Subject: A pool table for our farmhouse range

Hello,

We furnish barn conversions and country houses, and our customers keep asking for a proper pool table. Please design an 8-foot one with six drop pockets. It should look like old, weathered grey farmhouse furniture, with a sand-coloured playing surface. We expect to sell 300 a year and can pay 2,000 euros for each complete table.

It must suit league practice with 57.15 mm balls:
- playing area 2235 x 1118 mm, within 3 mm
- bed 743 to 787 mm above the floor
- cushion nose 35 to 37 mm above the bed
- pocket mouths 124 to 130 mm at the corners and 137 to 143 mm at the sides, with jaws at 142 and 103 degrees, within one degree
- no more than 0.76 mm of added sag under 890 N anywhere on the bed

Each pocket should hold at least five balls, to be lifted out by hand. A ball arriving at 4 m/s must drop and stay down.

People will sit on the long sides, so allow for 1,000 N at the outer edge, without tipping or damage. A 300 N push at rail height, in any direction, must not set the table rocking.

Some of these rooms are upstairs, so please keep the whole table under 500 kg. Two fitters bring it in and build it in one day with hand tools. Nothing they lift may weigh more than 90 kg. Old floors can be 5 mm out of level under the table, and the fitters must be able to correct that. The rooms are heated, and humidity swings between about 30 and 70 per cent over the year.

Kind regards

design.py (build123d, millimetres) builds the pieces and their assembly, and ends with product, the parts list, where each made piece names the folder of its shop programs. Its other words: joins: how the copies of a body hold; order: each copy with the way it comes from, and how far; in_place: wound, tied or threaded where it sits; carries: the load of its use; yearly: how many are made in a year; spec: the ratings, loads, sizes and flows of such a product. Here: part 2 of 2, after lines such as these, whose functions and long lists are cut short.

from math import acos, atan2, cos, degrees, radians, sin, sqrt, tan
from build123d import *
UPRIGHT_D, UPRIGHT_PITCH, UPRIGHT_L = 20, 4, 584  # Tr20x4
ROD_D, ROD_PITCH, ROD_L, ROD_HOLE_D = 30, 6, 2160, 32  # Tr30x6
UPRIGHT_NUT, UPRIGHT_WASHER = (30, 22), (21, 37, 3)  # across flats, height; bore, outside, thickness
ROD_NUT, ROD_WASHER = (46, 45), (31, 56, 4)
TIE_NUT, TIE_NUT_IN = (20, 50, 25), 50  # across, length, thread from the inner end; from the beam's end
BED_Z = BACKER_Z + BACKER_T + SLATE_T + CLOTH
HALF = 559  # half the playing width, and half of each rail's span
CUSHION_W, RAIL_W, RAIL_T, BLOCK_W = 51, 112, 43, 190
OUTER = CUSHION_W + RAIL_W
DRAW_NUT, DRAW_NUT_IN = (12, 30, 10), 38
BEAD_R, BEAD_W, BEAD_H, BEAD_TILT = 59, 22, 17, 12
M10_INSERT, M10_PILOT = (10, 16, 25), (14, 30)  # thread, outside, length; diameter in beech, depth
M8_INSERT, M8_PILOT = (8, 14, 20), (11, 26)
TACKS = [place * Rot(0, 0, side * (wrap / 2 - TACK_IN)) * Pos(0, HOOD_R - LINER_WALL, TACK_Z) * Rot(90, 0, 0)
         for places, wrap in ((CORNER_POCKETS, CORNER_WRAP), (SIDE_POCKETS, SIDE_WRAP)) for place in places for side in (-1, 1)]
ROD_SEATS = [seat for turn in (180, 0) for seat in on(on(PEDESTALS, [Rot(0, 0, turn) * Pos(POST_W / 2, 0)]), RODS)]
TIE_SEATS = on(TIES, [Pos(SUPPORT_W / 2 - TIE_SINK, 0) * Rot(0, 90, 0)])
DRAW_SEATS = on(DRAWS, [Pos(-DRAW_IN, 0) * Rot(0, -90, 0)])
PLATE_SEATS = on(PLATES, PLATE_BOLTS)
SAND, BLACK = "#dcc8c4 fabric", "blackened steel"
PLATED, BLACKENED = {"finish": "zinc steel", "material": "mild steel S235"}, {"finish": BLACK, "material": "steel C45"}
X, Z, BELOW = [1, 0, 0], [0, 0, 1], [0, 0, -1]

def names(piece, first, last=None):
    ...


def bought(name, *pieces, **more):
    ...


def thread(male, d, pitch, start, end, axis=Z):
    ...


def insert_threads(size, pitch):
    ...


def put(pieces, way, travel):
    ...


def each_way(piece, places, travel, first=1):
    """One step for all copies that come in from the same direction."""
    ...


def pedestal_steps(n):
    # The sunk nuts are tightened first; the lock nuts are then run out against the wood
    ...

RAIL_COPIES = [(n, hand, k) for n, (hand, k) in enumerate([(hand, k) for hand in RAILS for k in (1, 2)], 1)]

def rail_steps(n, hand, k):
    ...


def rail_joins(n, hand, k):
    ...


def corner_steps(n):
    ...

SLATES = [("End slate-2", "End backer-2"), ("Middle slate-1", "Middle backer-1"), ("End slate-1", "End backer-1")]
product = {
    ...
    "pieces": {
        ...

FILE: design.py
        **bought("slate wax, poured and scraped flush", "Wax plug", material="wax", finish="#d8c890 plastic", grams=2),

        **bought("threaded rod Tr20x4", "Upright rod", **BLACKENED,
                 threads=[thread(True, UPRIGHT_D, UPRIGHT_PITCH, UPRIGHT_L / 2, -UPRIGHT_L / 2)]),
        **bought("threaded rod Tr30x6", "Long rod", **BLACKENED,
                 threads=[thread(True, ROD_D, ROD_PITCH, ROD_L / 2, -ROD_L / 2)]),
        **bought("hexagon nut Tr20x4, 30 across flats, 22 high", "Upright nut", **BLACKENED,  # the stock nut is 30 high, and is ordered faced down
                 threads=[thread(False, UPRIGHT_D, UPRIGHT_PITCH, 0, UPRIGHT_NUT[1])]),
        **bought("hexagon nut Tr30x6, 46 across flats, 45 high", "Rod nut", **BLACKENED,
                 threads=[thread(False, ROD_D, ROD_PITCH, 0, ROD_NUT[1])]),
        **bought("ISO7089 M20", "Upright washer", finish=BLACK),
        **bought("washer 31 x 56 x 4", "Rod washer", finish=BLACK, material="mild steel S235"),
        **bought("cross dowel M12, 20 x 50", "Tie nut", **PLATED,
                 threads=[thread(False, 12, 1.75, -TIE_NUT[0] / 2, TIE_NUT[0] / 2, X)]),
        **bought("cross dowel M8, 12 x 30", "Draw nut", **PLATED,
                 threads=[thread(False, 8, 1.25, -DRAW_NUT[0] / 2, DRAW_NUT[0] / 2, X)]),
        **bought("screw-in insert nut for wood M10 x 25", "Beam insert", "Leveller insert", **PLATED,
                 threads=insert_threads(M10_INSERT, 1.5)),
        **bought("screw-in insert nut for wood M8 x 20", "Apron insert", "Plate insert", **PLATED,
                 threads=insert_threads(M8_INSERT, 1.25)),
        **bought("slate leveller M10 x 75", "Leveller", **PLATED,
                 threads=[thread(True, 10, 1.5, -4, -75)]),
        **bought("ISO4017 M12x180", "Tie bolt"),
        **bought("ISO7089 M12", "Tie washer"),
        **bought("ISO4017 M10x60", "Frame bolt"),
        **bought("ISO4017 M10x80", "Rail bolt"),
        **bought("domed washer 10.5 x 36 x 5", "Frame washer", "Rail washer", **PLATED),  # its dome keeps the bolt tight; drawn flat
        **bought("ISO4762 M8x80", "Draw bolt"),
        **bought("ISO4017 M8x40", "Apron bolt"),
        **bought("ISO4762 M8x25", "Plate bolt", finish=BLACK),
        **bought("ISO7089 M8", "Draw washer", "Plate washer", finish=BLACK),
        **bought("timber washer 9 x 28 x 3", "Apron washer", **PLATED),  # ISO 7094
        **bought("WOOD 5x90", "Beam screw"),
        **bought("wafer-head wood screw 6 x 60", "Slate screw", **PLATED, threads=[thread(True, 6, -2.6, -20, -60)]),
        **bought("TAPPING 4.2x16", "Pocket screw"),
        **bought("clout nail 2 x 20", "Pocket tack", finish=BLACK, material="mild steel S235"),
        **bought("upholstery staple 10 x 14", "Bed staple", "Rail staple", **PLATED),
        **bought("beech dowel 10 x 50", "Dowel", finish="beech", material="beech"),
    },
    "joins": [
        *[[f"Post-{n}", f"{timber}-{n}", "glue"] for n in (1, 2) for timber in ("Foot", "Bolster")],  # on the tenons only; the shoulders stay dry
        *[[slate, board, "glue"] for slate, board in SLATES],
        *[join for copy in RAIL_COPIES for join in rail_joins(*copy)],
        *[[f"Dowel-{n}", f"Left rail-{n}", "glue"] for n in (1, 2)],
    ],
    "order": [
        *pedestal_steps(1), *pedestal_steps(2),
        {"group": "rods", "steps": [  # the nuts are turned along the thread, not slid
            {"put": names("Long rod", 1, 2)},
            put(names("Rod nut", 1, 2), X, 270), put(names("Rod nut", 3, 4), [-1, 0, 0], 270),
            put(names("Rod washer", 1, 2), X, 220), put(names("Rod washer", 3, 4), [-1, 0, 0], 220)]},
        {"put": ["@pedestal 2"]}, put(["@rods"], X, 220), put(["@pedestal 1"], X, 240),
        *each_way("Rod washer", ROD_SEATS[4:], 60, 5), *each_way("Rod nut", ROD_SEATS[4:], 60, 5),
        {"group": "frame", "steps": [
            {"put": names("Support beam", 1)}, put(names("Long beam", 1, 2), Z, 20), put(names("Support beam", 2), Z, 20),
            put(names("Tie nut", 1, 4), Z, 80), *each_way("Tie washer", TIE_SEATS, 80), *each_way("Tie bolt", TIE_SEATS, 260),
            put(names("Middle beam", 1, 2), Z, 70), put(names("Beam screw", 1, 8), Z, 100), put(names("Beam insert", 1, 8), BELOW, 30),
            put(names("Leveller insert", 1, 16), Z, 40), put(names("Leveller", 1, 16), Z, 80)]},
        put(["@frame"], Z, 80), put(names("Frame washer", 1, 8), BELOW, 30), put(names("Frame bolt", 1, 8), BELOW, 80),
        *[step for slate, board in SLATES for step in (
            {"group": f"backed {slate}", "steps": [{"put": [slate]}, put([board], BELOW, 10)]}, put([f"@backed {slate}"], Z, 50))],
        put(names("Slate screw", 1, 12), Z, 80),  # once the slates are level
        {"put": names("Wax plug", 1, 12), "in_place": "poured"},  # the same wax seals the seams, where it is not drawn
        {"put": ["Bed cloth-1"], "in_place": "wound"},  # stretched by hand and folded under the backers
        put(names("Bed staple", 1, 60), BELOW, 15),
        *[rail_steps(*copy) for copy in RAIL_COPIES], *[corner_steps(n) for n in (1, 2, 3, 4)],
        {"group": "end 1", "steps": [{"put": ["@End rail 1"]}, put(["@corner 1"], [0, 1, 0], 20), put(["@corner 4"], [0, -1, 0], 20)]},
        {"group": "end 2", "steps": [{"put": ["@End rail 2"]}, put(["@corner 2"], [0, 1, 0], 20), put(["@corner 3"], [0, -1, 0], 20)]},
        {"group": "top", "steps": [
            {"put": ["@end 2"]}, put(["@Left rail 1"], X, 20), put(["@Right rail 2"], X, 20),
            put(["@Right rail 1"], X, 40), put(["@Left rail 2"], X, 40), put(["@end 1"], X, 20),
            put(names("Draw nut", 1, 8), BELOW, 40), put(names("Draw washer", 1, 8), BELOW, 40),
            *[{"put": step["put"], "path": [[82 * v for v in step["from"]], [0, 0, -40]]} for step in each_way("Draw bolt", DRAW_SEATS, 0)],
            *each_way("Pocket tack", TACKS, 30),
            put(names("Long apron", 1, 2), BELOW, 20), put(names("Short apron", 1, 2), BELOW, 20),
            put(names("Apron washer", 1, 12), BELOW, 120), put(names("Apron bolt", 1, 12), BELOW, 160),
            *each_way("Plate insert", PLATE_SEATS, 30), put(names("Corner plate", 1, 4), BELOW, 140),
            *each_way("Plate washer", PLATE_SEATS, 10), *each_way("Plate bolt", PLATE_SEATS, 30)]},
        put(["@top"], Z, 150), put(names("Rail washer", 1, 18), BELOW, 110), put(names("Rail bolt", 1, 18), BELOW, 170),
        put(names("Pocket cup", 1, 6), BELOW, 110), put(names("Pocket screw", 1, 18), BELOW, 120),
    ],
    "carries": [{"on": ["Bed cloth-1"], "newtons": 890}, {"on": ["Left rail-1"], "newtons": 1000}],  # a player on the bed, and one who sits on a rail
    "spec": {"size": [2 * (2 * HALF + OUTER), 2 * (HALF + OUTER), BED_Z + RAIL_T + BEAD_H], "grams": 440000},
}
